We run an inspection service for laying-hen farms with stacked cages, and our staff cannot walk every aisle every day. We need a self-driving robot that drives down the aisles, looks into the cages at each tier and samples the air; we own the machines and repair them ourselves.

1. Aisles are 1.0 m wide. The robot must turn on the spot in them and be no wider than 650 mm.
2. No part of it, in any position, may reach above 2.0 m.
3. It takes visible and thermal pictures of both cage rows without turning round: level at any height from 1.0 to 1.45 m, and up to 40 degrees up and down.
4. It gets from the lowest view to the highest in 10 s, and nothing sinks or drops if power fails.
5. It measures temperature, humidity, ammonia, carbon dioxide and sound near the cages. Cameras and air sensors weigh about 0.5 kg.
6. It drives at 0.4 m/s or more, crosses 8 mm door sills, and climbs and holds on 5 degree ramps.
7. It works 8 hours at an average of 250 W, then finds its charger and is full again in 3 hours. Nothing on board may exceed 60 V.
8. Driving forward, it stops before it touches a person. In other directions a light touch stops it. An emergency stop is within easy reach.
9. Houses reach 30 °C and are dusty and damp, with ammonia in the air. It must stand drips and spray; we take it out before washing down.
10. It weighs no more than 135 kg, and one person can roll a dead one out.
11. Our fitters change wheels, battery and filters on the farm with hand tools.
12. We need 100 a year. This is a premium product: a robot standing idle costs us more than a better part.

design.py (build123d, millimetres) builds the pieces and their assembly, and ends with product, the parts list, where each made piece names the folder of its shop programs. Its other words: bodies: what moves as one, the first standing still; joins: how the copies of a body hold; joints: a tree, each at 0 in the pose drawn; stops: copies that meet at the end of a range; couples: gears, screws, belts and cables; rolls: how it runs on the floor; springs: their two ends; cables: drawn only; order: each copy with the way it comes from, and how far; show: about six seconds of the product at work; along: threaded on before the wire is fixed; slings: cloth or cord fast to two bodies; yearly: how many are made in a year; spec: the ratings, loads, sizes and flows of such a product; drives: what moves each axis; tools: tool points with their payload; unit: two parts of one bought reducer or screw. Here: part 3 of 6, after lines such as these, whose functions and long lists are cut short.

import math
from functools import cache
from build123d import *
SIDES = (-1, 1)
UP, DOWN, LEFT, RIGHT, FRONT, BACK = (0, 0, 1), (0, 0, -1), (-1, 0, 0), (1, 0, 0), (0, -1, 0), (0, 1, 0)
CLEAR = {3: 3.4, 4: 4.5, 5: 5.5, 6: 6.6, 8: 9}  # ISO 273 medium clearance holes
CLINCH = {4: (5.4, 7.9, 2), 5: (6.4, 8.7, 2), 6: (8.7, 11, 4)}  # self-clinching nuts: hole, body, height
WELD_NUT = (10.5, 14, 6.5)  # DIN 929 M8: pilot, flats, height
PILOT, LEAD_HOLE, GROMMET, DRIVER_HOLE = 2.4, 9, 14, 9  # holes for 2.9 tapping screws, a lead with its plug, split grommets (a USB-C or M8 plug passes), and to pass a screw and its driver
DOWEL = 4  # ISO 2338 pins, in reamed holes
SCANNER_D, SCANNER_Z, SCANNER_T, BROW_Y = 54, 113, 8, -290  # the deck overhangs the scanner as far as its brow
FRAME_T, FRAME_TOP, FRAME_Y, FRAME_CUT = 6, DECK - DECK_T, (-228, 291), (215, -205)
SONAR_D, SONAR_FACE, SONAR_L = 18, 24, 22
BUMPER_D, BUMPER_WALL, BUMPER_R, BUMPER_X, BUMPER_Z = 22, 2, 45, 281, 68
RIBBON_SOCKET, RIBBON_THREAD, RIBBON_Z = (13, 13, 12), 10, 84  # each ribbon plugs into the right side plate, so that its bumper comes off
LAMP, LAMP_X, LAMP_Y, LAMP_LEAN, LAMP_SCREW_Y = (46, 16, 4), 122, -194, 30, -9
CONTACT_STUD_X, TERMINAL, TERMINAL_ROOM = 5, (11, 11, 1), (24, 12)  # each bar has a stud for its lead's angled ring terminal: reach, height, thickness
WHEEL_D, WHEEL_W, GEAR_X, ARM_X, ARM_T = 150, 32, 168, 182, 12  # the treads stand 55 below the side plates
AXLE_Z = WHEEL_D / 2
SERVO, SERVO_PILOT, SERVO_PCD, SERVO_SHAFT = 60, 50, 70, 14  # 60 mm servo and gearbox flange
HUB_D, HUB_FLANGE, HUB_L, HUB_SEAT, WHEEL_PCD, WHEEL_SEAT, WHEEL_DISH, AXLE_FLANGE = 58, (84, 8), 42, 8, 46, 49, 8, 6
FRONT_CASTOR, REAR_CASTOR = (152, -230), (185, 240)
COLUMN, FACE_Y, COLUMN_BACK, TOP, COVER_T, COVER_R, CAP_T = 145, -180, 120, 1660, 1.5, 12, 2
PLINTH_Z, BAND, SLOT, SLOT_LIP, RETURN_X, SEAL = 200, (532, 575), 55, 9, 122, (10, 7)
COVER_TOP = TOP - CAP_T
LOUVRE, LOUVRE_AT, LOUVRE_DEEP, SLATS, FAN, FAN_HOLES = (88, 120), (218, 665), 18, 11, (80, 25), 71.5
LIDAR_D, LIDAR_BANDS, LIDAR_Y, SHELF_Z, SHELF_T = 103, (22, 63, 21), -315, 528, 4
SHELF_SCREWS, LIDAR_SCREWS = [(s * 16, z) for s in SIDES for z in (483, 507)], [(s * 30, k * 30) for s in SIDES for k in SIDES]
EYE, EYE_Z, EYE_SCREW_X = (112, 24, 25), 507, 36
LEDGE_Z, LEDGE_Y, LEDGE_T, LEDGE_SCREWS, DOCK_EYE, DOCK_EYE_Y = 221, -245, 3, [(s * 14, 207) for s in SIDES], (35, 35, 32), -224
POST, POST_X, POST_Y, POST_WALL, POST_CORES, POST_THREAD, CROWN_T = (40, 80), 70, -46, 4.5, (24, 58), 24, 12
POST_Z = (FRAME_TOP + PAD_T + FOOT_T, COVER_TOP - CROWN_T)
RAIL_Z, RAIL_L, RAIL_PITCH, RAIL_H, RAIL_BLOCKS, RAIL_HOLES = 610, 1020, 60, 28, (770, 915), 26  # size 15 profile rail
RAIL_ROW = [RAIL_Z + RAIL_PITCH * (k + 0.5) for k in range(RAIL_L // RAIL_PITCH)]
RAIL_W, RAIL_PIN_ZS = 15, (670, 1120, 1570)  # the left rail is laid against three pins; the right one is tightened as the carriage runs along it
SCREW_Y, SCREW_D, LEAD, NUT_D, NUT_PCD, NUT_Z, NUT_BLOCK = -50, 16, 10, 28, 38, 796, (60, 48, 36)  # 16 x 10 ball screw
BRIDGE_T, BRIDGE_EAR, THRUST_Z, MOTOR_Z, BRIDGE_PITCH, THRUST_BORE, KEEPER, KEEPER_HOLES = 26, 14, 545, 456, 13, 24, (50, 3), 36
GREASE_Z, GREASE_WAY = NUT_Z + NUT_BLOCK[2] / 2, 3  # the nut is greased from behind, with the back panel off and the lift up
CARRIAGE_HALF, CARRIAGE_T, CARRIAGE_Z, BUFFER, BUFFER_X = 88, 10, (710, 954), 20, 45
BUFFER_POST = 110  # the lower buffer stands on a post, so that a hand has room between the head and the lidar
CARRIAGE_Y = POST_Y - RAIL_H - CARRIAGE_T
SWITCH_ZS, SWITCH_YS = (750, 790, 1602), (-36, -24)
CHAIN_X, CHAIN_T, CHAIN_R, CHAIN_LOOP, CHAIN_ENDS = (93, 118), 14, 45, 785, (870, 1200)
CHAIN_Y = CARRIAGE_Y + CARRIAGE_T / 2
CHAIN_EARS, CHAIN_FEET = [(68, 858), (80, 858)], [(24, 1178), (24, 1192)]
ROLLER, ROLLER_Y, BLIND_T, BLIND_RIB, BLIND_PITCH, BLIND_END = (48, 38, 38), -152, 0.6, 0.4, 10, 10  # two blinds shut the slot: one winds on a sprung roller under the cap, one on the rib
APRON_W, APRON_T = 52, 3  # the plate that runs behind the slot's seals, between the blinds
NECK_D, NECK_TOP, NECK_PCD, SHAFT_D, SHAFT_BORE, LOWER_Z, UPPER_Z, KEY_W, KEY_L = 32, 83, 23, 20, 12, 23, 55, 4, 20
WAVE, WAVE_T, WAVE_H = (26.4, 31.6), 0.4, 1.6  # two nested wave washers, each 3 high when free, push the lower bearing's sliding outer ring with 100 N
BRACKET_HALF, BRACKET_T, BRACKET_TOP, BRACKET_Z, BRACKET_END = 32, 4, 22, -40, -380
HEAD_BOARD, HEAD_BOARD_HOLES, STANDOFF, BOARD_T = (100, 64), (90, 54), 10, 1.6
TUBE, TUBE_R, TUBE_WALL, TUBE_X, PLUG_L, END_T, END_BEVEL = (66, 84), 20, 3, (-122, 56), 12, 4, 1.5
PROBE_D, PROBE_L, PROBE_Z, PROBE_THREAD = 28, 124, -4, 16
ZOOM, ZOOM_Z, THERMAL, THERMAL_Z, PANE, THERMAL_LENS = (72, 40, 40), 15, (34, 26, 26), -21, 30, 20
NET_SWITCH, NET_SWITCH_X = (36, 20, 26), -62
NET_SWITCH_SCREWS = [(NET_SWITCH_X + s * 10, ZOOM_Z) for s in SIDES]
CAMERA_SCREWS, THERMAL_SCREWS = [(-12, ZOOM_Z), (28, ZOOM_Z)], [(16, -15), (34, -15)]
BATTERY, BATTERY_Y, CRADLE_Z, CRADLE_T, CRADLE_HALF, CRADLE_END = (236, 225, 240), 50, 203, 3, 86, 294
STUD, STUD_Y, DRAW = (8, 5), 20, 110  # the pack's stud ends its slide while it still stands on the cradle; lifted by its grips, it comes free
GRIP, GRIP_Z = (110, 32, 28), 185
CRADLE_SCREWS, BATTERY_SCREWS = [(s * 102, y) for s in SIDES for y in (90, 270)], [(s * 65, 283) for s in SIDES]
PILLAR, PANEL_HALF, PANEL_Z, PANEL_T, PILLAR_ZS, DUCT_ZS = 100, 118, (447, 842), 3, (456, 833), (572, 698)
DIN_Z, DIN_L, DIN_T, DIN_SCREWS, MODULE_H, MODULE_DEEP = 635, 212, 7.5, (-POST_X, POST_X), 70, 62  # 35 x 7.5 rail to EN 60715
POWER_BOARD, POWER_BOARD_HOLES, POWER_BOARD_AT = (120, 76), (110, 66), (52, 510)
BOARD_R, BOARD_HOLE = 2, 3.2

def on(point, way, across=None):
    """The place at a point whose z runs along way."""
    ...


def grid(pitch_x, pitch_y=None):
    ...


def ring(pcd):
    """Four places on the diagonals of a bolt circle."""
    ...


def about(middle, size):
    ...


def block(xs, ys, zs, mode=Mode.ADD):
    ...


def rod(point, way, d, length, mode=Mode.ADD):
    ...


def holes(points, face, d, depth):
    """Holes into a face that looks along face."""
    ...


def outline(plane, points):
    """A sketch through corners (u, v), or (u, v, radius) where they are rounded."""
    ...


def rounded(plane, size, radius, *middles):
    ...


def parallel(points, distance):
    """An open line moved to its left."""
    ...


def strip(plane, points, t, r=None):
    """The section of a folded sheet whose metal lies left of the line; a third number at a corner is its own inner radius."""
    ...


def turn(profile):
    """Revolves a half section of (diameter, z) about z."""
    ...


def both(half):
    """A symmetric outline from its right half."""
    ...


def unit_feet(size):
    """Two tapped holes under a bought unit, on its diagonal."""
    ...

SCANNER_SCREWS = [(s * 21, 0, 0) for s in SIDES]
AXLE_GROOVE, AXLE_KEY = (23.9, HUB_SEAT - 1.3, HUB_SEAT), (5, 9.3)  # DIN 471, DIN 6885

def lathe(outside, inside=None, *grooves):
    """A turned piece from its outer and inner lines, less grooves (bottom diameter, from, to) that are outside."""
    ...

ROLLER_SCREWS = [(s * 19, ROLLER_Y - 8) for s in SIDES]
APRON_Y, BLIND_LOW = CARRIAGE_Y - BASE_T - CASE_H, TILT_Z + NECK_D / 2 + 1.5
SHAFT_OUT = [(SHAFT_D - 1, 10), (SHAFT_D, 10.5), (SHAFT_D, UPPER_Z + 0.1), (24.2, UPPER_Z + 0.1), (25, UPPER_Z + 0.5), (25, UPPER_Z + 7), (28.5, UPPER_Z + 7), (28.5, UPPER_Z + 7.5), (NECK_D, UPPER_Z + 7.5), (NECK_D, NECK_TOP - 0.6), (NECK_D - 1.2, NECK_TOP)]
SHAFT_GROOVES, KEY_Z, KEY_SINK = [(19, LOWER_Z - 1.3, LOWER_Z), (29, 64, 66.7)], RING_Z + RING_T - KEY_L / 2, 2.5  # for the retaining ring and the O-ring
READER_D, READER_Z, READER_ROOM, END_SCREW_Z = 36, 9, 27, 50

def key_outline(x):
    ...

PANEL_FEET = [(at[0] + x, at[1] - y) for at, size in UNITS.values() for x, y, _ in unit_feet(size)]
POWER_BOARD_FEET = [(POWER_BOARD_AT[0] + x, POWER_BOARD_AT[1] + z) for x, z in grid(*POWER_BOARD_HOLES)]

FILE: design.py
def make_electronics_panel():  # its rear face is y = 0
    with BuildPart() as panel:
        extrude(rounded(Plane.XZ, (2 * PANEL_HALF, PANEL_Z[1] - PANEL_Z[0]), 6, (0, sum(PANEL_Z) / 2)), PANEL_T)
        extrude(rounded(Plane.XZ, (2 * PANEL_HALF - 26, 26), 8, *[(0, z) for z in DUCT_ZS]), PANEL_T, mode=Mode.SUBTRACT)
        for d, points in ((CLEAR[5], [(s * POST_X, z) for s in SIDES for z in PILLAR_ZS]), (CLEAR[4], PANEL_FEET), (4.2, POWER_BOARD_FEET), (CLINCH[4][0], [(x, DIN_Z) for x in DIN_SCREWS])):
            holes([(x, 0, z) for x, z in points], BACK, d, PANEL_T)
    return panel.part


def board(size, pitch):
    with BuildPart() as laminate:
        extrude(rounded(Plane.XY, size, BOARD_R), BOARD_T)
        holes(grid(*pitch), DOWN, BOARD_HOLE, BOARD_T)
    return laminate.part


def make_power_board():
    return board(POWER_BOARD, POWER_BOARD_HOLES)


def make_head_board():
    return board(HEAD_BOARD, HEAD_BOARD_HOLES)


# ---------------------------------------------------------------- standard parts


@cache
def tube(inside, outside, length):
    with BuildPart() as part:
        rod((0, 0, 0), UP, outside, length)
        if inside:
            holes([(0, 0)], DOWN, inside, length)
    return part.part


@cache
def make_screw(name):
    """A screw by its standard's name, such as ISO4762 M4x12."""
    kind, size = name.split()
    d, length = (float(v) for v in size.lstrip("M").split("x"))
    tip, key = [(0, -length), (0.78 * d, -length), (d, 0.11 * d - length)], {3: 2.5, 4: 3, 5: 4, 6: 5, 8: 6}.get(d, 0.6 * d)
    if kind == "ISO4762":
        head = {3: 5.5, 4: 7, 5: 8.5, 6: 10, 8: 13}[d]
        profile, top = [*tip, (d, 0), (head, 0), (head, 0.9 * d), (0.9 * head, d), (0, d)], d
    elif kind == "ISO7380":
        head, top, key = {3: 5.7, 4: 7.6, 5: 9.5, 6: 10.5, 8: 14}[d], 0.55 * d, 0.63 * d
        profile = [*tip, (d, 0), (head, 0), (head, 0.15 * top), (0.9 * head, 0.4 * top), (0.72 * head, 0.75 * top), (0.8 * d, top), (0, top)]
    elif kind == "ISO10642":
        profile, top, key = [*tip, (d, -0.62 * d), (2.24 * d, 0), (0, 0)], 0, 0.63 * d
    elif kind == "ISO4026":
        profile, top, key = [*tip, (d, 0), (0, 0)], 0, d / 2
    else:
        top = 0.83 * d
        profile = [(0, -length), (0.2 * d, -length), (d, 0.8 * d - length), (d, 0), (1.9 * d, 0), (1.9 * d, 0.48 * d), (1.25 * d, top), (0, top)]
    with BuildPart() as screw:
        turn(profile)
        with BuildSketch(Plane.XY.offset(top)):
            RegularPolygon(key / 2, 6, major_radius=False)
        extrude(amount=-0.4 * d, mode=Mode.SUBTRACT)
    return screw.part


@cache
def make_clinch_nut(d):
    shank, body, high = CLINCH[d]
    with BuildPart() as nut:
        turn([(d, -0.9), (shank, -0.9), (shank, 0), (body, 0), (body, high), (d, high)])
    return nut.part


@cache
def make_bearing(size, outer):
    d, big, wide = size
    land = 0.32 * (big - d)
    with BuildPart() as race:
        if outer:
            turn([(big, 0), (big, wide), (big - land, wide), (big - land, wide - 0.3), (d + land + 0.2, wide - 0.3), (d + land + 0.2, 0.3), (big - land, 0.3), (big - land, 0)])
        else:
            turn([(d, 0), (d + land, 0), (d + land, wide), (d, wide)])
    return race.part


CIRCLIPS = {10: (1, 9.6, 1.8, 3.3, 3, 1.5, 2.4), 12: (1, 11.5, 1.8, 3.3, 3.4, 1.7, 3.3), 25: (1.2, 23.9, 3, 4.4, 4, 2, 4.2)}  # DIN 471


@cache
def make_circlip(shaft):
    t, groove, back, lug, wide, eye, gap = CIRCLIPS[shaft]
    inner, across = groove / 2, (gap + wide) / 2
    with BuildPart() as clip:
        with BuildSketch() as flat:
            with Locations((0, 0.2 * back)):
                Circle(inner + 0.8 * back)
            with Locations(*[(s * across, -0.6 * inner) for s in SIDES]):
                Rectangle(wide, inner + lug, align=(Align.CENTER, Align.MAX))
            Circle(inner + lug, mode=Mode.INTERSECT)
            Circle(inner, mode=Mode.SUBTRACT)
            Rectangle(gap, inner + 2 * lug, align=(Align.CENTER, Align.MAX), mode=Mode.SUBTRACT)
            fillet(flat.vertices(), 0.15 * back)
            with Locations(*[(s * across, -math.sqrt((inner + lug - eye) ** 2 - across**2)) for s in SIDES]):
                Circle(eye / 2, mode=Mode.SUBTRACT)
        extrude(amount=t)
    return clip.part


SPIRAL_D, SPIRAL_T = 23.6, 1.2


def make_retaining_ring():  # it has no lugs, and so clears the wave washers; its two turns are drawn as one
    with BuildPart() as spiral:
        add(tube(SHAFT_GROOVES[0][0], SPIRAL_D, SPIRAL_T))
        block((0, SPIRAL_D), about(0, SPIRAL_T), (0, SPIRAL_T), Mode.SUBTRACT)
    return spiral.part


def make_wave_washer():
    wave = (WAVE_H - WAVE_T) / 2
    rims = [Edge.make_spline([Vector(d / 2, 0, wave + wave * math.cos(math.radians(3 * a))).rotate(Axis.Z, a) for a in range(0, 360, 10)], periodic=True) for d in WAVE]
    with BuildPart() as washer:
        extrude(Face.make_surface_from_curves(*rims), WAVE_T, UP)
    return washer.part


LOCK_D, LOCK_T = (4.6, 7.6), 0.9  # DIN 127 B for M4, pressed flat


def make_lock_washer():
    with BuildPart() as washer:
        add(tube(*LOCK_D, LOCK_T))
        with Locations(Location((LOCK_D[1] / 2, 0, LOCK_T / 2), (30, 0, 0))):
            Box(LOCK_D[1] / 2, 0.3, 4 * LOCK_T, mode=Mode.SUBTRACT)
    return washer.part


def make_ring_terminal():
    reach, high, t = TERMINAL
    with BuildPart() as terminal:
        with BuildSketch():
            SlotCenterPoint((reach / 2, 0), (0, 0), 8)
            Circle(4.3 / 2, mode=Mode.SUBTRACT)
        extrude(amount=t)
        rod((reach, 0, 0), UP, 6, high)
        holes([(reach, 0, high)], UP, 3.6, high - 3)
    return terminal.part


def make_o_ring():
    with BuildPart() as seal:
        Torus(15.5, 1)
    return seal.part


def make_key():
    with BuildPart() as key:
        extrude(key_outline(SHAFT_D / 2 - KEY_SINK), KEY_W)
    return key.part


def make_tube_plug():
    with BuildPart() as plug:
        ribs = BUMPER_D - 2 * BUMPER_WALL + 0.09
        turn([(0, -10), (ribs - 1, -10), (ribs, -9), (ribs, 0), (BUMPER_D, 0), (BUMPER_D, 1), (BUMPER_D - 5, 3), (0, 3)])
    return plug.part


def make_grommet():
    with BuildPart() as grommet:
        turn([(6.2, -9), (GROMMET - 1, -9), (GROMMET, -8), (GROMMET, 0), (GROMMET + 3, 0), (GROMMET + 3, 1), (GROMMET + 1, 2), (6.2, 2)])
    return grommet.part


@cache
def make_dowel(length):
    with BuildPart() as pin:
        turn([(0, 0), (DOWEL - 0.8, 0), (DOWEL, 0.4), (DOWEL, length - 0.4), (DOWEL - 0.8, length), (0, length)])
    return pin.part


def make_grease_nipple():  # DIN 71412 A
    with BuildPart() as nipple:
        turn([(0, -5.5), (4.8, -5.5), (6, -4.9), (6, 3), (4.9, 4.4), (4.9, 5.8), (6.5, 6.8), (6.5, 7.9), (3.2, 10.5), (0, 10.5)])
        hexagon(0, 7, 3)
        holes([(0, 0, -5.5)], DOWN, 2.5, 8.5)
    return nipple.part


SLIP_RING_Z = (READER_Z - 5.5, 31, 41)  # the stator's foot, the parting, and the rotor's top


def make_slip_ring():
    foot, parting, _ = SLIP_RING_Z
    with BuildPart() as stator:
        turn([(0, foot), (20, foot), (20, READER_Z - 4), (8.5, READER_Z - 4), (8.5, parting), (0, parting)])
    return stator.part


def make_slip_ring_rotor():  # its rubber sleeve grips in the liner
    _, parting, top = SLIP_RING_Z
    with BuildPart() as rotor:
        turn([(0, parting + 0.1), (SHAFT_BORE - 1.95, parting + 0.1), (SHAFT_BORE - 1.95, top - 1), (SHAFT_BORE - 3, top), (0, top)])
    return rotor.part


def make_shaft_liner():
    seat_z, top = SHAFT_OUT[0][1], NECK_TOP + BRACKET_T
    with BuildPart() as liner:
        lathe([(17, seat_z - 0.6), (17, seat_z), (SHAFT_BORE + 0.1, seat_z), (SHAFT_BORE + 0.1, top)], [(SHAFT_BORE - 2, seat_z - 0.6), (SHAFT_BORE - 2, top)])
    return liner.part


def make_blanking_plug():
    with BuildPart() as plug:
        turn([(0, -TUBE_WALL - 2), (DRIVER_HOLE - 1, -TUBE_WALL - 2), (DRIVER_HOLE + 0.8, -TUBE_WALL), (DRIVER_HOLE, -TUBE_WALL), (DRIVER_HOLE, 0), (DRIVER_HOLE + 3, 0), (DRIVER_HOLE + 2, 1.5), (0, 1.5)])
    return plug.part


def make_buffer():
    with BuildPart() as buffer:
        turn([(0, -10), (6, -10), (6, 0), (BUFFER, 0), (BUFFER, BUFFER - 2), (BUFFER - 4, BUFFER), (0, BUFFER)])
    return buffer.part


def hexagon(z, flats, high):
    with BuildSketch(Plane.XY.offset(z)) as sketch:
        RegularPolygon(flats / 2, 6, major_radius=False)
    extrude(sketch.sketch, high)


def make_weld_nut():
    pilot, flats, high = WELD_NUT
    with BuildPart() as nut:
        hexagon(0, flats, high)
        rod((0, 0, 0), DOWN, pilot, 0.9)
        holes([(0, 0, high)], UP, 8, high + 0.9)
    return nut.part


def make_buffer_post():
    with BuildPart() as post:
        hexagon(0, 13, BUFFER_POST)
        rod((0, 0, 0), DOWN, 6, 10)
        holes([(0, 0, BUFFER_POST)], UP, 6, 12)
    return post.part


def make_pillar():
    with BuildPart() as pillar:
        hexagon(0, 10, PILLAR)
        rod((0, 0, 0), DOWN, 5, 9)
        holes([(0, 0, PILLAR)], UP, 5, 12)
    return pillar.part


@cache
def make_panel_nut(d, flats, high):
    with BuildPart() as nut:
        hexagon(0, flats, high)
        holes([(0, 0)], DOWN, d, high)
    return nut.part


# ---------------------------------------------------------------- bought units


def servo(z, length):
    """A 60 mm servo's body, brake and encoder cap, below z."""
    extrude(rounded(Plane.XY.offset(z), (SERVO, SERVO), 6), 20 - length)
    rod((0, 0, z + 20 - length), DOWN, SERVO - 4, 20)
    block((SERVO / 2 - 4, SERVO / 2 + 5), about(0, 20), (z - length + 22, z - length + 44))


def make_gearmotor():
    with BuildPart() as case:
        extrude(rounded(Plane.XY, (SERVO, SERVO), 3), -12)
        rod((0, 0, 3), DOWN, SERVO_PILOT - 0.04, 3)
        rod((0, 0, 0), DOWN, SERVO - 2, 60)
        servo(-52, 114)
        holes(ring(SERVO_PCD), UP, 5, 12)
        holes([(0, 0, 3)], UP, SERVO_SHAFT + 0.2, 15)
    return case.part


def make_gearmotor_shaft():
    with BuildPart() as shaft:
        rod((0, 0, -11.8), UP, SERVO_SHAFT - 0.03, 54)
        block((0, 9), about(0, AXLE_KEY[0] - 0.02), (17, 39))
    return shaft.part


def make_wheel_centre():
    a, b = WHEEL_SEAT - WHEEL_DISH, WHEEL_SEAT - WHEEL_DISH + WHEEL_W
    with BuildPart() as centre:
        turn([(0, WHEEL_SEAT + 3), (30, WHEEL_SEAT + 3), (30, WHEEL_SEAT), (112, WHEEL_SEAT), (116, a), (126, a), (126, b), (114, b), (110, WHEEL_SEAT + 6), (0, WHEEL_SEAT + 6)])
        holes([(*p, WHEEL_SEAT) for p in ring(WHEEL_PCD)], DOWN, CLEAR[6], 6)
    return centre.part


def make_wheel_tread():
    a, b = WHEEL_SEAT - WHEEL_DISH, WHEEL_SEAT - WHEEL_DISH + WHEEL_W
    with BuildPart() as tread:
        revolve(outline(Plane.XZ, [(63, a), (AXLE_Z, a, 4), (AXLE_Z, b, 4), (63, b)]), Axis.Z)
    return tread.part


def rail_section(play):
    w, waist = RAIL_W / 2 + play, RAIL_W / 2 - 2 + play
    return outline(Plane.XY, both([(w, play), (w, -6.8), (waist, -8.7), (waist, -10.2), (w, -12), (w, -15 - play)]))


def make_rail():  # its seat is y = 0
    with BuildPart() as rail:
        extrude(rail_section(0), RAIL_L, UP)
        screws = [(0, -15, z - RAIL_Z) for z in RAIL_ROW]
        holes(screws, FRONT, CLEAR[4], 15)
        holes(screws, FRONT, 7.5, 5.3)
    return rail.part


RAIL_TAPS = [(x, -RAIL_H, z) for x, z in grid(RAIL_HOLES)]


def make_rail_block():
    with BuildPart() as runner:
        block(about(0, 34), (-RAIL_H, -4.3), about(0, 39.4))
        block(about(0, 33), (1.2 - RAIL_H, -4.3), about(0, 61.4))
        extrude(rail_section(0.15), 31, both=True, mode=Mode.SUBTRACT)
        holes(RAIL_TAPS, FRONT, 4, 5)
    return runner.part


SCREW_L = POST_Z[1] - THRUST_Z


def make_ball_screw():  # its shoulder on the thrust bearings is z = 0
    with BuildPart() as screw:
        lathe([(10, -51), (10, -36), (12, -36), (12, 0), (SCREW_D, 0), (SCREW_D, SCREW_L), (10, SCREW_L), (10, SCREW_L + 10)], None, (9.6, SCREW_L + 8, SCREW_L + 9.1))
    return screw.part


def make_ball_nut():  # its flange's seat is z = 0
    with BuildPart() as nut:
        lathe([(48, -10), (48, 0), (NUT_D - 0.02, 0), (NUT_D - 0.02, 46), (NUT_D - 2, 47)], [(SCREW_D + 0.4, -10), (SCREW_D + 0.4, 47)])
        block(about(0, 50), about(0, 40), (-10, 47), Mode.INTERSECT)
        holes(ring(NUT_PCD), UP, CLEAR[5], 10)
        holes([(0, NUT_D / 2, GREASE_Z - NUT_Z)], BACK, GREASE_WAY, NUT_D / 2)
    return nut.part


def make_coupling():
    with BuildPart() as coupling:
        lathe([(30, 0), (30, 35)], [(SERVO_SHAFT, 0), (SERVO_SHAFT, 16), (8, 16), (8, 19), (10, 19), (10, 35)], (24, 12, 13), (24, 22, 23))
        holes([(10.5, -15, z) for z in (6, 29)], FRONT, 5.5, 10)  # its two clamp screws lie in these
    return coupling.part


def make_lift_motor():
    with BuildPart() as case:
        servo(0, 116)
        rod((0, 0, 0), UP, SERVO_PILOT - 0.04, 3)
        holes(ring(SERVO_PCD), UP, 5, 12)
        holes([(0, 0, 3)], UP, SERVO_SHAFT + 0.2, 15)
    return case.part


def make_drag_chain():
    (x0, x1), far = CHAIN_X, CHAIN_Y + 2 * CHAIN_R
    path = [(CHAIN_Y, CHAIN_ENDS[0]), (CHAIN_Y, CHAIN_LOOP - CHAIN_R), (far, CHAIN_LOOP - CHAIN_R), (far, CHAIN_ENDS[1])]
    band = lambda x, t: strip(Plane.YZ.offset(x), parallel(path, -t / 2), t, CHAIN_R - t / 2 - 0.5)
    with BuildPart() as chain:
        extrude(band(x0, CHAIN_T), x1 - x0, RIGHT)
        extrude(band(x0 + 2.5, CHAIN_T - 3), x1 - x0 - 5, RIGHT, mode=Mode.SUBTRACT)
        for z in range(CHAIN_LOOP + 10, CHAIN_ENDS[1] - 20, 20):  # the gaps between the links' bars
            block((x0 + 2.5, x1 - 2.5), about(far, CHAIN_T), (z, z + 12), Mode.SUBTRACT)
        block((CHAIN_EARS[0][0] - 6, x0 + 2), (CARRIAGE_Y - 3, CARRIAGE_Y), about(CHAIN_EARS[0][1], 16))
        block((POST_X + POST[0] / 2, x0 + 0.5), (far, CHAIN_FEET[0][0] + 6), (CHAIN_FEET[0][1] - 7, CHAIN_ENDS[1]))
        holes([(x, CARRIAGE_Y, z) for x, z in CHAIN_EARS], BACK, CLEAR[4], 3)
        holes([(x0 + 0.5, *p) for p in CHAIN_FEET], RIGHT, CLEAR[4], 4)
    return chain.part


BLIND_Y, BLIND_HALF, ROLLER_LOW = FACE_Y + 3, SLOT / 2 - SEAL[0] - 0.5, COVER_TOP - ROLLER[2]
BLIND_FOOT = APRON_Y - APRON_T - BLIND_Y

def make_blind(end, mouth, screws):
    """What is drawn out of a blind, from its end bar on the apron to its roller's mouth."""
    way = 1 if mouth > end else -1
    with BuildPart() as blind:
        block(about(0, 2 * BLIND_HALF), (BLIND_Y, BLIND_Y + BLIND_T), (end, mouth))
        for z in range(int(end) + way * (BLIND_END + 3), mouth, way * BLIND_PITCH):
            block(about(0, 2 * BLIND_HALF), (BLIND_Y - BLIND_RIB, BLIND_Y), about(z, BLIND_PITCH / 4))
        block(about(0, 2 * BLIND_HALF), (BLIND_Y, BLIND_Y + BLIND_FOOT), (end, end + way * BLIND_END))
        holes([(x, BLIND_Y, z) for x, z in screws], FRONT, CLEAR[3], BLIND_FOOT)
    return blind.part


def make_blind_roller():  # its ribbed mouth stands in the end of the slot
    with BuildPart() as case:
        block(about(0, ROLLER[0]), about(ROLLER_Y, ROLLER[1]), (ROLLER_LOW, COVER_TOP))
        fillet(case.edges().filter_by(Axis.X).group_by(Axis.Y)[-1], 12)
        block(about(0, 2 * BLIND_HALF), (BLIND_Y - BLIND_RIB, ROLLER_Y), (ROLLER_LOW, COVER_TOP))
        with Locations(*[(0, BLIND_Y - BLIND_RIB - 0.5, COVER_TOP - 2 - 6 * k) for k in range(4)]):
            Box(2 * BLIND_HALF, 1, 3)
        holes([(*p, COVER_TOP) for p in ROLLER_SCREWS], UP, 4, 8)
    return case.part


@cache
def make_unit(size, tap=0, radius=3):
    """A cased unit that stands on z = 0."""
    with BuildPart() as unit:
        extrude(rounded(Plane.XY, size, radius), size[2])
        if tap:
            holes(unit_feet(size), DOWN, tap, 8)
    return unit.part


@cache
def make_finned_unit(size):
    with BuildPart() as unit:
        add(make_unit(size, 4))
        with Locations((0, 0, size[2])):
            with GridLocations(8, 1, int(size[0] / 8) - 1, 1):
                Box(4, size[1], 12, mode=Mode.SUBTRACT)
    return unit.part


def make_din_rail():
    with BuildPart() as rail:
        extrude(strip(Plane.YZ, both([(17.5, 6.5), (13.5, 6.5), (13.5, 0)])[::-1], 1, 0.5), DIN_L / 2, both=True)
        holes([(x, 0) for x in DIN_SCREWS], DOWN, CLEAR[4], 1)
    return rail.part


@cache
def make_din_module(wide):
    half, top = MODULE_H / 2, DIN_T + MODULE_DEEP
    with BuildPart() as module:
        extrude(outline(Plane.YZ, both([(17.5, DIN_T), (17.5, 6.5), (16, 6.5), (16, 4), (half, 4), (half, top - 18), (half - 12, top - 18), (half - 12, top)])), wide / 2, both=True)
    return module.part


def make_battery():
    w, deep, high = BATTERY
    with BuildPart() as pack:
        extrude(rounded(Plane.XY, BATTERY, 8, (0, deep / 2)), high)
        extrude(outline(Plane.YZ, [(0, 0), (4, 0), (0, 4)]), w / 2, both=True, mode=Mode.SUBTRACT)
        for face in (Plane((0, deep, GRIP_Z), LEFT, BACK), *(Plane((s * w / 2, deep - 70, GRIP_Z), (0, s, 0), (s, 0, 0)) for s in SIDES)):  # recessed grips, with room for the finger tips behind their upper lip
            extrude(rounded(face, GRIP, 8), -GRIP[2], mode=Mode.SUBTRACT)
            extrude(rounded(face.offset(-8), GRIP, 8, (0, 16)), 8 - GRIP[2], mode=Mode.SUBTRACT)
        rod((0, STUD_Y, 0), DOWN, *STUD)
        block(about(0, 160), (deep, deep + 17), (0, 4))
        block((-105, -65), (deep - 60, deep - 20), (high, high + 12))
        holes([(x, y - BATTERY_Y) for x, y in BATTERY_SCREWS], DOWN, CLEAR[6], 4)
    return pack.part


def make_fan():
    with BuildPart() as fan:
        extrude(rounded(Plane.XY, (FAN[0], FAN[0]), 4), FAN[1])
        holes([(0, 0)], DOWN, FAN[0] - 3, FAN[1])
        rod((0, 0, 2), UP, 32, FAN[1] - 2)
        with Locations((0, 0, FAN[1] - 1.5)):
            with PolarLocations(27, 4, 45):
                Box(26, 4, 3)
        with Locations((0, 0, 11)):
            with PolarLocations(25, 7):
                Box(22, 18, 1.2, rotation=(40, 0, 0))
        holes(grid(FAN_HOLES), DOWN, 4.3, FAN[1])
    return fan.part


def make_sonar():
    with BuildPart() as sonar:
        turn([(0, -SONAR_L), (SONAR_D, -SONAR_L), (SONAR_D, 0), (SONAR_FACE, 0), (SONAR_FACE - 3, 1.8), (15, 1.8), (15, 1.2), (0, 1.2)])
    return sonar.part


SCANNER_SLIT = (42, 9)


def make_scanner():
    with BuildPart() as body:
        revolve(outline(Plane.XZ, [(0, 0), (SCANNER_D / 2, 0), (SCANNER_D / 2, SCANNER_T + 2, 1.5), (SCANNER_D / 2 - 4, SCANNER_T + 2, 1.5), (SCANNER_D / 2 - 4, SCANNER_T), (0, SCANNER_T)]), Axis.Z)
        extrude(rounded(Plane.XY.offset(SCANNER_T), SCANNER_SLIT, 4), -1, mode=Mode.SUBTRACT)
        holes(SCANNER_SCREWS, DOWN, 3, 5.5)
    return body.part


def make_lamp():
    with BuildPart() as lamp:
        extrude(outline(Plane.XY, both([(7, 4), (9, 0), (LAMP[0] / 2, 0, 1), (LAMP[0] / 2, LAMP[1], 1)])), LAMP[2], UP)
    return lamp.part


def make_lidar_base():
    with BuildPart() as base:
        rod((0, 0, 0), UP, LIDAR_D, LIDAR_BANDS[0])
        revolve(outline(Plane.XZ, [(LIDAR_D / 2, 14), (LIDAR_D / 2 - 0.6, 14.6), (LIDAR_D / 2, 15.2)]), Axis.Z, mode=Mode.SUBTRACT)  # the seam of its foot
        holes(LIDAR_SCREWS, DOWN, 4, 9)
    return base.part


def make_lidar_cap():
    with BuildPart() as cap:
        rod((0, 0, 0), UP, LIDAR_D, LIDAR_BANDS[2])
        fillet(cap.edges().sort_by(Axis.Z)[-1], 5)
    return cap.part


EYE_TAPS = [(s * EYE_SCREW_X, 0, 0) for s in SIDES]


def make_depth_camera():
    with BuildPart() as camera:
        with BuildSketch():
            SlotOverall(*EYE[:2])
        extrude(amount=EYE[2])
        fillet(camera.faces().sort_by(Axis.Z)[-1].edges(), 1.5)
        holes(EYE_TAPS, DOWN, 3, 6)
    return camera.part


def make_dock_camera():
    with BuildPart() as camera:
        add(make_unit(DOCK_EYE, 3, 1.5))
        extrude(rounded(Plane.XZ.offset(DOCK_EYE[1] / 2), (DOCK_EYE[0] - 8, DOCK_EYE[2] - 7), 1, (0, DOCK_EYE[2] / 2)), -0.8, mode=Mode.SUBTRACT)  # its window
    return camera.part


NET_SWITCH_TAPS = [(x, ZOOM[1] / 2, z) for x, z in NET_SWITCH_SCREWS]


def make_network_switch():
    with BuildPart() as switch:
        block(about(NET_SWITCH_X, NET_SWITCH[0]), (ZOOM[1] / 2 - NET_SWITCH[1], ZOOM[1] / 2), about(ZOOM_Z, NET_SWITCH[2]))
        holes(NET_SWITCH_TAPS, BACK, 3, 6)
    return switch.part


ZOOM_TAPS, THERMAL_TAPS = ([(x, size[1] / 2, z) for x, z in points] for size, points in ((ZOOM, CAMERA_SCREWS), (THERMAL, THERMAL_SCREWS)))


def make_camera(size, z, lens, reach, taps):
    front = TUBE_X[1] - PLUG_L - 1
    with BuildPart() as camera:
        block((front - size[0], front), about(0, size[1]), about(z, size[2]))
        rod((front, 0, z), RIGHT, lens, reach)
        holes(taps, BACK, 3, 6)
    return camera.part


def make_probe():
    with BuildPart() as probe:
        turn([(0, -12), (PROBE_THREAD, -12), (PROBE_THREAD, 0), (PROBE_D, 0), (PROBE_D, PROBE_L - 2), (PROBE_D - 4, PROBE_L), (0, PROBE_L)])
    return probe.part


def make_limit_switch():  # its seat is x = 0
    with BuildPart() as switch:
        block((-8, 0), (POST_Y - 18, SWITCH_YS[1] + 6), about(0, 12))
        holes([(0, y, 0) for y in SWITCH_YS], RIGHT, CLEAR[3], 8)
    return switch.part


def make_ribbon_socket():
    with BuildPart() as socket:
        hexagon(0, RIBBON_SOCKET[0], RIBBON_SOCKET[2] - FRAME_T)
        rod((0, 0, 0), UP, RIBBON_THREAD, RIBBON_SOCKET[2])
    return socket.part


def make_aerial():
    with BuildPart() as aerial:
        turn([(0, -10), (12, -10), (12, 0), (22, 0), (20, 8), (14, 14), (12, 68), (8, 72), (0, 72)])
    return aerial.part


# ---------------------------------------------------------------- catalogue units

CASTOR_D = 75  # wheel diameter
CASTOR_W = 25  # tread width
CASTOR_H = 100  # total height, floor to plate top
CASTOR_PL = 77  # plate length
CASTOR_PW = 67  # plate width
CASTOR_PT = 2.5  # plate thickness
CASTOR_HX = 61.5  # bolt holes apart, along the plate's length
CASTOR_HY = 51.5  # bolt holes apart, along its width
CASTOR_HOLE = 8.2  # bolt hole
CASTOR_OFF = 30  # axle behind the swivel axis
CASTOR_HUB = 32  # hub length, between the fork's legs
CASTOR_AXLE = 8  # axle bolt
CASTOR_T = 2.5  # fork sheet thickness
CASTOR_RACE = 50  # diameter of the swivel bearing
CASTOR_RH = 9  # height of the swivel bearing


def make_castor_plate():
    with BuildPart() as plate:
        with Locations((0, 0, -CASTOR_PT / 2)):
            Box(CASTOR_PL, CASTOR_PW, CASTOR_PT)
        fillet(plate.edges().filter_by(Axis.Z), 2.5 * CASTOR_PT)
        with GridLocations(CASTOR_HX, CASTOR_HY, 2, 2):
            Hole(CASTOR_HOLE / 2)
        with Locations((0, 0, -CASTOR_PT)):  # upper ball race
            Cone(0.36 * CASTOR_RACE, 0.46 * CASTOR_RACE, 0.45 * CASTOR_RH, rotation=(180, 0, 0), align=(Align.CENTER, Align.CENTER, Align.MIN))
        floor = CASTOR_PT + CASTOR_RH + CASTOR_T
        with Locations((0, 0, -floor / 2 - 0.2)):  # king pin, riveted under the fork
            Cylinder(CASTOR_AXLE / 2 + 1, floor + 0.4 - CASTOR_PT)
        with Locations((0, 0, -floor - 0.2)):
            Cone(0.8 * CASTOR_AXLE + 1, 0.6 * CASTOR_AXLE, 0.3 * CASTOR_AXLE, rotation=(180, 0, 0), align=(Align.CENTER, Align.CENTER, Align.MIN))
        Cylinder(0.8 * CASTOR_AXLE, CASTOR_PT, mode=Mode.SUBTRACT)  # the pin's head lies sunk in the plate
    return plate.part


def make_castor_fork():
    top, axle = -CASTOR_PT - CASTOR_RH, CASTOR_D / 2 - CASTOR_H
    with BuildPart() as fork:
        with BuildSketch(Plane.YZ):  # bent sheet: a crown and two legs
            with Locations((0, top - CASTOR_H)):
                RectangleRounded(CASTOR_HUB + 2 * CASTOR_T, 2 * CASTOR_H, 2.5 * CASTOR_T)
                RectangleRounded(CASTOR_HUB, 2 * CASTOR_H - 2 * CASTOR_T, 1.5 * CASTOR_T, mode=Mode.SUBTRACT)
        extrude(amount=2 * CASTOR_D, both=True)
        with BuildSketch(Plane.XZ):  # outline from the side
            with Locations((-CASTOR_OFF, axle)):
                Circle(1.3 * CASTOR_AXLE)
            with Locations((0, top - CASTOR_RH / 2)):
                Rectangle(CASTOR_RACE, CASTOR_RH)
            make_hull()
        extrude(amount=CASTOR_D, both=True, mode=Mode.INTERSECT)
        with Locations((0, 0, top)):  # lower ball race
            Cone(CASTOR_RACE / 2, 0.46 * CASTOR_RACE, 0.5 * CASTOR_RH, align=(Align.CENTER, Align.CENTER, Align.MIN))
        with Locations((0, 0, top)):
            Cylinder(CASTOR_AXLE / 2 + 1.1, 3 * CASTOR_RH, mode=Mode.SUBTRACT)
        with Locations(Location((-CASTOR_OFF, 0, axle), (90, 0, 0))):
            Cylinder(CASTOR_AXLE / 2, CASTOR_HUB + 2 * CASTOR_T + 1.6 * CASTOR_AXLE)
        for side in (-1, 1):  # bolt head and nut
            with BuildSketch(Plane((-CASTOR_OFF, side * (CASTOR_HUB / 2 + CASTOR_T), axle), (1, 0, 0), (0, side, 0))):
                RegularPolygon(0.8 * CASTOR_AXLE, 6, major_radius=False)
            extrude(amount=0.65 * CASTOR_AXLE)
    return fork.part


def make_castor_wheel():
    with BuildPart() as wheel:
        with Locations(Location((-CASTOR_OFF, 0, CASTOR_D / 2 - CASTOR_H), (90, 0, 0))):
            Cylinder(CASTOR_D / 2, CASTOR_W)
        fillet(wheel.edges().filter_by(GeomType.CIRCLE), 0.16 * CASTOR_W)
        for side in (-1, 1):
            with Locations(Location((-CASTOR_OFF, side * CASTOR_W / 2, CASTOR_D / 2 - CASTOR_H), (90, 0, 0))):
                Cylinder(0.38 * CASTOR_D, 0.06 * CASTOR_W, mode=Mode.SUBTRACT)  # the rim lies in from the tread
                Cylinder(0.33 * CASTOR_D, 0.6 * CASTOR_W, mode=Mode.SUBTRACT)
        with Locations(Location((-CASTOR_OFF, 0, CASTOR_D / 2 - CASTOR_H), (90, 0, 0))):
            Cylinder(0.9 * CASTOR_AXLE + 2, CASTOR_HUB - 0.4)
            Cylinder(CASTOR_AXLE / 2 + 0.1, 2 * CASTOR_HUB, mode=Mode.SUBTRACT)
    return wheel.part


STEPPER_S = 42.3  # side of the square flange
STEPPER_L = 40  # body length behind the flange's face
STEPPER_P = 31  # pitch of the four screw holes
STEPPER_HOLE = 3  # screw hole: thread's diameter (NEMA 8 to 17, tapped) or through hole (23, 34)
STEPPER_DEEP = 4.5  # depth of the screw hole
STEPPER_PILOT = 22  # centring boss's diameter
STEPPER_PH = 2  # centring boss's height
STEPPER_D = 5  # shaft diameter
STEPPER_SL = 16  # shaft's length from the flange's face
STEPPER_FLAT = 4.5  # from the flat, or the keyway's floor, to the shaft's far side; equal to D if round
STEPPER_CUT = 5  # width of the flat or keyway
STEPPER_CL = 7  # length of the flat or keyway from the shaft's end
STEPPER_FRONT = 8  # front end cap's thickness
STEPPER_REAR = 9  # rear end cap's thickness
STEPPER_CH = 4.5  # chamfer of the four corners
STEPPER_HEAD = 0  # room cut in the corners for screw heads, radius; 0 if the holes are tapped
STEPPER_WIRE = 1.2  # lead's outer diameter


def stepper_helper(top, tall):
    """A length of the body behind the flange, with room for the screw heads."""
    with BuildPart() as block:
        with Locations((0, 0, top - tall / 2)):
            Box(STEPPER_S, STEPPER_S, tall)
        chamfer(block.edges().filter_by(Axis.Z), STEPPER_CH)
        if STEPPER_HEAD:
            for a in (45, 135, 225, 315):
                with Locations(Location((0, 0, 0), (0, 0, a)) * Location((STEPPER_P * 0.7071, 0, top - tall / 2))):
                    Cylinder(STEPPER_HEAD, tall, mode=Mode.SUBTRACT)
                    Box(STEPPER_S, 2 * STEPPER_HEAD, tall, align=(Align.MIN, Align.CENTER, Align.CENTER), mode=Mode.SUBTRACT)
    return block.part


def make_stepper_caps():
    with BuildPart() as caps:
        with Locations((0, 0, -STEPPER_FRONT / 2)):
            Box(STEPPER_S, STEPPER_S, STEPPER_FRONT)
        chamfer(caps.edges().filter_by(Axis.Z), STEPPER_CH)
        with Locations((0, 0, STEPPER_PH / 2)):
            Cylinder(STEPPER_PILOT / 2, STEPPER_PH)
        with Locations((0, 0, STEPPER_PH)):
            Hole(STEPPER_D / 2 + 0.1, STEPPER_PH + STEPPER_FRONT - 1)
            CounterBoreHole(STEPPER_D / 2 + 0.1, STEPPER_D * 0.9, 0.6, STEPPER_PH + 1)  # shallow recess in front of the bearing
        with Locations(*[(x, y, 0) for x in (-STEPPER_P / 2, STEPPER_P / 2) for y in (-STEPPER_P / 2, STEPPER_P / 2)]):
            Hole(STEPPER_HOLE / 2, STEPPER_DEEP)
        add(stepper_helper(STEPPER_REAR - STEPPER_L, STEPPER_REAR))
        with Locations((0, -STEPPER_S / 2, STEPPER_REAR * 0.6 - STEPPER_L)):
            Box(4 * STEPPER_WIRE + 1.5, 4, STEPPER_WIRE + 1.5, mode=Mode.SUBTRACT)  # where the leads come out
        if not STEPPER_HEAD:
            with Locations(*[(x, y, -STEPPER_L + 0.6) for x in (-STEPPER_P / 2, STEPPER_P / 2) for y in (-STEPPER_P / 2, STEPPER_P / 2)]):
                Cylinder((STEPPER_S - STEPPER_P) / 4, 1.2, mode=Mode.SUBTRACT)  # the case screws' heads lie in these
    return caps.part


def make_stepper_stator():
    return stepper_helper(-STEPPER_FRONT, STEPPER_L - STEPPER_FRONT - STEPPER_REAR)


def make_stepper_shaft():
    low = 1.2 - STEPPER_FRONT
    with BuildPart() as shaft:
        with Locations((0, 0, (STEPPER_SL + low) / 2)):
            Cylinder(STEPPER_D / 2, STEPPER_SL - low)
        chamfer(shaft.edges().group_by(Axis.Z)[-1], 0.06 * STEPPER_D)
        if STEPPER_FLAT < STEPPER_D:
            with Locations((0, STEPPER_FLAT - STEPPER_D / 2, STEPPER_SL - STEPPER_CL / 2)):
                Box(STEPPER_CUT, STEPPER_D, STEPPER_CL, align=(Align.CENTER, Align.MIN, Align.CENTER), mode=Mode.SUBTRACT)
    return shaft.part


def make_stepper_leads():
    with BuildPart() as leads:  # the first 12 mm of about 300
        with Locations(*[Location((k * STEPPER_WIRE * 1.05, -STEPPER_S / 2 - 5, STEPPER_REAR * 0.6 - STEPPER_L), (90, 0, 0)) for k in (-1.5, -0.5, 0.5, 1.5)]):
            Cylinder(STEPPER_WIRE / 2, 14)
    return leads.part


PIVOT_BORE = 12  # shaft diameter
PIVOT_OD = 14  # housing bore
PIVOT_L = 15  # length in all, flange included
PIVOT_FLANGE = 20  # flange diameter
PIVOT_T = 1  # flange thickness
PIVOT_CH = 0.8  # length of the lead-in outside


def make_pivot_bush():
    with BuildPart() as bush:
        with Locations((0, 0, PIVOT_T - PIVOT_L)):
            Cylinder(PIVOT_OD / 2, PIVOT_L, align=(Align.CENTER, Align.CENTER, Align.MIN))
        chamfer(bush.edges().filter_by(GeomType.CIRCLE).sort_by(Axis.Z)[0], PIVOT_CH, PIVOT_CH * math.tan(math.radians(30)), reference=bush.faces().filter_by(GeomType.CYLINDER)[0])
        Cylinder(PIVOT_FLANGE / 2, PIVOT_T, align=(Align.CENTER, Align.CENTER, Align.MIN))
        Cylinder(PIVOT_BORE / 2, 3 * PIVOT_L, mode=Mode.SUBTRACT)
        rims = bush.edges().filter_by(GeomType.CIRCLE)
        chamfer(rims.group_by(Axis.Z)[-1].sort_by(SortBy.RADIUS)[0], 0.3 * PIVOT_T)
        fillet(rims.group_by(Axis.Z)[-1].sort_by(SortBy.RADIUS)[-1], 0.2 * PIVOT_T)
    return bush.part


AXLE_D = 30  # shaft diameter
AXLE_OD = 47  # outer diameter, of the housing's bore
AXLE_W = 7  # width
AXLE_DUST = 1  # dust lips: 0 for type A, 1 for type AS


def make_axle_seal():
    r, h, w = AXLE_D / 2, (AXLE_OD - AXLE_D) / 2, AXLE_W  # h is the room between shaft and housing
    ring = [(0.93, 0), (1, 0.1), (1, 0.9), (0.93, 1), (0.76, 1), (0.72, 0.95), (0.72, 0.28)]
    # the lip touches the shaft at 0.72 of the width: steep (45 deg) on the oil side, shallow (25 deg) on the air side
    lip = [(0.3, 0.28), (0.25, 0.42), (0.3, 0.56), (0.3, 0.76), (0.36, 0.8), (0.36, 0.88), (0.3, 0.95), (0.23, 0.95), (0, 0.72), (0.205, 0.28), (0.22, 0)]
    with BuildPart() as seal:
        with BuildSketch(Plane.XZ):
            with BuildLine():
                Polyline(*[(r + a * h, b * w) for a, b in ring], *[(r + a * w, b * w) for a, b in lip], close=True)
            make_face()
            with Locations((r + 0.34 * w, 0.66 * w)):
                Circle(0.07 * w)  # the garter spring, in its groove, a little to the air side of the edge
            if AXLE_DUST:
                with BuildLine():
                    Polyline(*[(r + a * w, b * w) for a, b in [(0.25, 0.02), (0.25, 0.2), (0, 0.1), (0, 0.04)]], close=True)
                make_face()
        revolve(axis=Axis.Z)
    return seal.part


HUB_CLIP_T = 1.75  # ring thickness
HUB_CLIP_LUG = 6.4  # height of the lugs, across the ring
HUB_CLIP_B = 4.4  # ring's width opposite the gap
HUB_CLIP_HOLE = 2.5  # plier holes
HUB_CLIP_GROOVE = 49.5  # groove diameter
HUB_CLIP_GAP = 7.3  # gap between the lugs, fitted


def make_hub_clip_ring():
    outer = HUB_CLIP_GROOVE / 2  # it presses on the groove's floor
    reach, across = outer - HUB_CLIP_LUG + HUB_CLIP_HOLE, HUB_CLIP_GAP / 2 + HUB_CLIP_HOLE  # a plier hole from the middle of the ring, and of the gap
    turn = math.asin(across / reach)
    with BuildPart() as ring:
        with BuildSketch() as flat:
            Circle(outer + HUB_CLIP_B)
            with Locations((0, -0.2 * HUB_CLIP_B)):
                Circle(outer - 0.8 * HUB_CLIP_B, mode=Mode.SUBTRACT)  # off centre: the ring thins towards its lugs
            with Locations(Location((0, 0, 0), (0, 0, math.degrees(turn)))):
                with Locations((-HUB_CLIP_GAP / 4, -outer)):
                    Rectangle(2 * HUB_CLIP_HOLE + HUB_CLIP_GAP / 2, 2 * HUB_CLIP_LUG)
            mirror(about=Plane.YZ)
            Circle(outer, mode=Mode.INTERSECT)
            Rectangle(HUB_CLIP_GAP, 2 * outer, align=(Align.CENTER, Align.MAX), mode=Mode.SUBTRACT)
            fillet(flat.vertices(), 0.2 * HUB_CLIP_B)
            with Locations(*[(side * across, -reach * math.cos(turn)) for side in (-1, 1)]):
                Circle(HUB_CLIP_HOLE / 2, mode=Mode.SUBTRACT)  # for the pliers
        extrude(amount=HUB_CLIP_T)
    return ring.part


BUTTON_D = 22  # threaded body in the hole
BUTTON_COLLAR = 29.5  # collar diameter
BUTTON_COLLAR_H = 11  # collar height
BUTTON_HEAD = 40  # mushroom head diameter
BUTTON_HEAD_H = 19  # head height
BUTTON_RISE = 39  # head's top above the panel, without a key
BUTTON_TRAVEL = 5  # travel to the latch
BUTTON_KEY_D = 0  # lock barrel in the head, 0 for twist release
BUTTON_PANEL = 2  # panel thickness that it is drawn for
BUTTON_MAX_PANEL = 5  # thickest panel
BUTTON_NUT = 29  # fixing ring diameter
BUTTON_NUT_H = 6  # fixing ring height
BUTTON_DEEP = 47  # depth behind the panel's front, without solder tabs
BUTTON_BLOCK_W = 10  # width of one contact block
BUTTON_BLOCK_L = 38  # length of the contact blocks
BUTTON_BLOCKS = 2  # contact blocks side by side
BUTTON_SCREW = 5.5  # head of a terminal screw, turned from behind (0: solder tabs)
BUTTON_TERM_W = 0  # solder tab's width (0: screw terminals)
BUTTON_TERM_T = 0  # solder tab's thickness
BUTTON_TERM_L = 0  # solder tab's length


def make_button_body():
    with BuildPart() as body:
        Cylinder(BUTTON_COLLAR / 2, BUTTON_COLLAR_H, align=(Align.CENTER, Align.CENTER, Align.MIN))
        fillet(body.edges().group_by(Axis.Z)[-1], 1.2)
        Cylinder(BUTTON_D / 2, BUTTON_MAX_PANEL + BUTTON_NUT_H + 2, rotation=(180, 0, 0), align=(Align.CENTER, Align.CENTER, Align.MIN))
        with Locations((0, 0, BUTTON_COLLAR_H)):
            Cylinder(0.41 * BUTTON_D + 0.15, 2 * BUTTON_TRAVEL + 2, mode=Mode.SUBTRACT)  # the head's stem slides here
    return body.part


def make_button_head():
    with BuildPart() as head:
        with Locations((0, 0, BUTTON_RISE - BUTTON_HEAD_H / 2)):
            Cylinder(BUTTON_HEAD / 2, BUTTON_HEAD_H)
        fillet(head.edges().group_by(Axis.Z)[-1], 0.5 * BUTTON_HEAD_H)
        fillet(head.edges().group_by(Axis.Z)[0], 1.5)
        with Locations((0, 0, BUTTON_COLLAR_H - 0.8)):
            Cylinder(0.41 * BUTTON_D, BUTTON_RISE - BUTTON_COLLAR_H - 2, align=(Align.CENTER, Align.CENTER, Align.MIN))
        if BUTTON_KEY_D:
            with Locations((0, 0, BUTTON_RISE - 1)):
                Cylinder(BUTTON_KEY_D / 2, 5, align=(Align.CENTER, Align.CENTER, Align.MIN))
            with Locations((0, 0, BUTTON_RISE + 4)):
                Box(2, 0.55 * BUTTON_KEY_D, 6, mode=Mode.SUBTRACT)  # keyway
        else:
            with BuildSketch(Plane.XY.offset(BUTTON_RISE)):  # arrows that show the way to turn
                for a in (0, 120, 240):
                    SlotArc(CenterArc((0, 0), 0.19 * BUTTON_HEAD, a, 60), 0.035 * BUTTON_HEAD)
                    with Locations(Location((0.19 * BUTTON_HEAD * math.cos(math.radians(a)), 0.19 * BUTTON_HEAD * math.sin(math.radians(a)), 0), (0, 0, a + 30))):
                        RegularPolygon(0.07 * BUTTON_HEAD, 3)
            extrude(amount=-0.7, mode=Mode.SUBTRACT)
    return head.part


def make_button_nut():
    with BuildPart() as nut:
        with Locations((0, 0, -BUTTON_PANEL - BUTTON_NUT_H / 2)):
            Cylinder(BUTTON_NUT / 2, BUTTON_NUT_H)
            with PolarLocations(BUTTON_NUT / 2, 12):
                Cylinder(0.05 * BUTTON_NUT, BUTTON_NUT_H, mode=Mode.SUBTRACT)
            Cylinder(BUTTON_D / 2, BUTTON_NUT_H, mode=Mode.SUBTRACT)
    return nut.part


def make_button_contacts():
    top = -BUTTON_MAX_PANEL - BUTTON_NUT_H - 2
    with BuildPart() as contacts:
        with Locations((0, 0, top - 3)):
            Box(BUTTON_COLLAR, BUTTON_COLLAR, 6)  # coupling on the body's end
        fillet(contacts.edges().filter_by(Axis.Z), 2)
        with Locations((0, 0, (top - 6 - BUTTON_DEEP) / 2)):
            with GridLocations(BUTTON_BLOCK_W, 0, BUTTON_BLOCKS, 1):
                Box(BUTTON_BLOCK_W - 0.3, BUTTON_BLOCK_L, BUTTON_DEEP + top - 6)
        if BUTTON_SCREW:
            with GridLocations(BUTTON_BLOCK_W, BUTTON_BLOCK_L, BUTTON_BLOCKS, 2):
                with Locations((0, 0, 8 - BUTTON_DEEP)):
                    Box(4.5, 12, 4.5, mode=Mode.SUBTRACT)  # the wire goes in at the block's end
            with GridLocations(BUTTON_BLOCK_W, BUTTON_BLOCK_L - 10, BUTTON_BLOCKS, 2):
                with Locations((0, 0, -BUTTON_DEEP)):
                    Cylinder(BUTTON_SCREW / 2 + 0.5, 6, mode=Mode.SUBTRACT)
                with Locations((0, 0, 2.2 - BUTTON_DEEP)):
                    Cylinder(BUTTON_SCREW / 2, 2.4)  # terminal screw, sunk
                with Locations((0, 0, 1 - BUTTON_DEEP)):
                    Box(BUTTON_SCREW, 1, 1.6, mode=Mode.SUBTRACT)
        else:
            with Locations((0, 0, -BUTTON_DEEP - BUTTON_TERM_L / 2)):
                with GridLocations(BUTTON_BLOCK_W, BUTTON_BLOCK_L - 1.6 * BUTTON_TERM_W, BUTTON_BLOCKS, 2):
                    Box(BUTTON_TERM_W, BUTTON_TERM_T, BUTTON_TERM_L)
    return contacts.part


SELECTOR_BEZEL = 30  # bezel diameter
SELECTOR_RIM = 9  # bezel height above the panel
SELECTOR_FACE = 19  # diameter of the turning part in the bezel
SELECTOR_TALL = 42  # highest point above the panel
SELECTOR_DRAWN = 45
SELECTOR_PANEL = 2  # panel thickness that the nut is drawn for
SELECTOR_BLOCKS = 1  # contact blocks, side by side
SELECTOR_DEPTH = 45  # depth behind the panel's front, without wires


def make_selector_head():
    with BuildPart() as head:
        with Locations((0, 0, SELECTOR_RIM / 2)):
            Cylinder(SELECTOR_BEZEL / 2, SELECTOR_RIM)
        chamfer(head.edges().group_by(Axis.Z)[-1], 1.5)
        with Locations((0, 0, -8)):
            Cylinder(11, 16)  # M22 barrel through the panel
        with Locations((0, 11.5, -0.4 * SELECTOR_PANEL)):
            Box(3, 2.4, 0.8 * SELECTOR_PANEL)  # lug that sits in the hole's notch
        with Locations((0, 0, SELECTOR_RIM / 2 + 1)):
            Cylinder(SELECTOR_FACE / 2 + 0.15, SELECTOR_RIM - 2, mode=Mode.SUBTRACT)  # pocket for the turning part
        with Locations((0, 0, -9)):
            Cylinder(8, 14, mode=Mode.SUBTRACT)
    return head.part


def make_selector_nut():
    with BuildPart() as nut:
        with Locations((0, 0, -SELECTOR_PANEL - 2.5)):
            Cylinder(14.3, 5)
            Cylinder(11, 5, mode=Mode.SUBTRACT)
            with PolarLocations(14.6, 12):
                Cylinder(1.2, 5, mode=Mode.SUBTRACT)  # grips for the ring spanner
    return nut.part


def make_selector_lock():
    with BuildPart() as lock:
        with Locations((0, 0, SELECTOR_RIM / 2 + 1.75)):
            Cylinder(SELECTOR_FACE / 2, SELECTOR_RIM - 0.5)
        chamfer(lock.edges().group_by(Axis.Z)[-1], 0.6)
        with Locations((0, 0, (SELECTOR_RIM + SELECTOR_TALL) / 2 - 6)):
            Box(2, 8, SELECTOR_TALL - SELECTOR_RIM - 12)  # the key's blade
        with BuildSketch(Plane.YZ):
            with Locations((0, SELECTOR_TALL - 10)):
                RectangleRounded(24, 20, 7)
            with Locations((0, SELECTOR_TALL - 5)):
                Circle(2.5, mode=Mode.SUBTRACT)  # for a key ring
        extrude(amount=1, both=True)
    return lock.part.rotate(Axis.Z, SELECTOR_DRAWN)


def make_selector_contacts():
    deep = SELECTOR_DEPTH - 20
    with BuildPart() as block:
        with Locations((0, 0, -16)):
            Box(30, 34, 8)  # carrier, clamped on the barrel
        with Locations((0, 0, -14)):
            Cylinder(11.05, 4, mode=Mode.SUBTRACT)
        with Locations((0, 0, -20 - deep / 2)):
            with GridLocations(20, 1, SELECTOR_BLOCKS, 1):
                Box(9.8, 40, deep)
        with Locations((0, 0, -SELECTOR_DEPTH)):
            with GridLocations(20, 30, SELECTOR_BLOCKS, 2):
                Cylinder(3.3, 8, mode=Mode.SUBTRACT)
        with Locations((0, 0, -SELECTOR_DEPTH + 3)):
            with GridLocations(20, 30, SELECTOR_BLOCKS, 2):
                Cylinder(2.9, 2)  # terminal screws
                with Locations((0, 0, -1)):
                    Box(5, 0.8, 1.2, mode=Mode.SUBTRACT)
        with Locations((0, 0, -SELECTOR_DEPTH + 8)):
            with GridLocations(20, 40, SELECTOR_BLOCKS, 2):
                Box(5, 8, 4, mode=Mode.SUBTRACT)  # wire entries
    return block.part


PUSH_BEZEL = 29.5  # bezel diameter
PUSH_BEZEL_H = 11  # bezel height
PUSH_THREAD = 22  # barrel thread, major diameter
PUSH_BUTTON = 22.5  # button diameter
PUSH_TRAVEL = 4  # button travel
PUSH_PANEL = 2  # panel thickness for which the nut is drawn
PUSH_BLOCK_X = -10  # x of the contact block's middle
PUSH_BLOCK_L = 40  # contact block length, along y
PUSH_DEPTH = 52  # depth behind the panel's front


def make_push_barrel():
    with BuildPart() as barrel:
        rod((0, 0, 0), UP, PUSH_BEZEL, PUSH_BEZEL_H)
        chamfer(barrel.edges().sort_by(Axis.Z)[-1], 2.2)
        rod((0, 0, 0), DOWN, PUSH_THREAD, 18)
        holes([(0, 0, PUSH_BEZEL_H)], UP, PUSH_BUTTON + 0.3, PUSH_BEZEL_H - 1)
        with Locations((0, PUSH_THREAD / 2, -0.7)):
            Box(3, 2.4, 1.4)  # key for the notch in the panel
    return barrel.part


def make_push_cap():
    with BuildPart() as cap:
        rod((0, 0, PUSH_BEZEL_H), DOWN, PUSH_BUTTON, PUSH_BEZEL_H - 1.2 - PUSH_TRAVEL)
        fillet(cap.edges().sort_by(Axis.Z)[-1], 0.8)
    return cap.part


def make_push_nut():
    with BuildPart() as nut:
        with BuildSketch(Plane.XY.offset(-PUSH_PANEL)):
            Circle(14)
            with PolarLocations(14, 12):
                Circle(1, mode=Mode.SUBTRACT)  # grips for the ring spanner
            Circle(PUSH_THREAD / 2, mode=Mode.SUBTRACT)
        extrude(amount=-5)
    return nut.part


def make_push_contacts():
    terminals = [(PUSH_BLOCK_X, s * (PUSH_BLOCK_L / 2 - 6), -PUSH_DEPTH) for s in SIDES]
    with BuildPart() as contacts:
        extrude(rounded(Plane.XY.offset(-14), (30, PUSH_BLOCK_L), 2), -10)  # collar that clips on the barrel
        holes([(0, 0, -14)], UP, PUSH_THREAD + 0.1, 4)
        block(about(PUSH_BLOCK_X, 9.6), about(0, PUSH_BLOCK_L - 2), (-PUSH_DEPTH, -24))
        holes(terminals, DOWN, 6.6, 4)
        for x, y, z in terminals:
            rod((x, y, z + 4), DOWN, 5.6, 2.2)  # terminal screw
    return contacts.part


# ---------------------------------------------------------------- places

AXLES = [on((s * GEAR_X, 0, AXLE_Z), (s, 0, 0), BACK) for s in SIDES]
STIRRUPS = [Pos(s * x, y, CASTOR_H) for x, y in (FRONT_CASTOR, REAR_CASTOR) for s in SIDES]
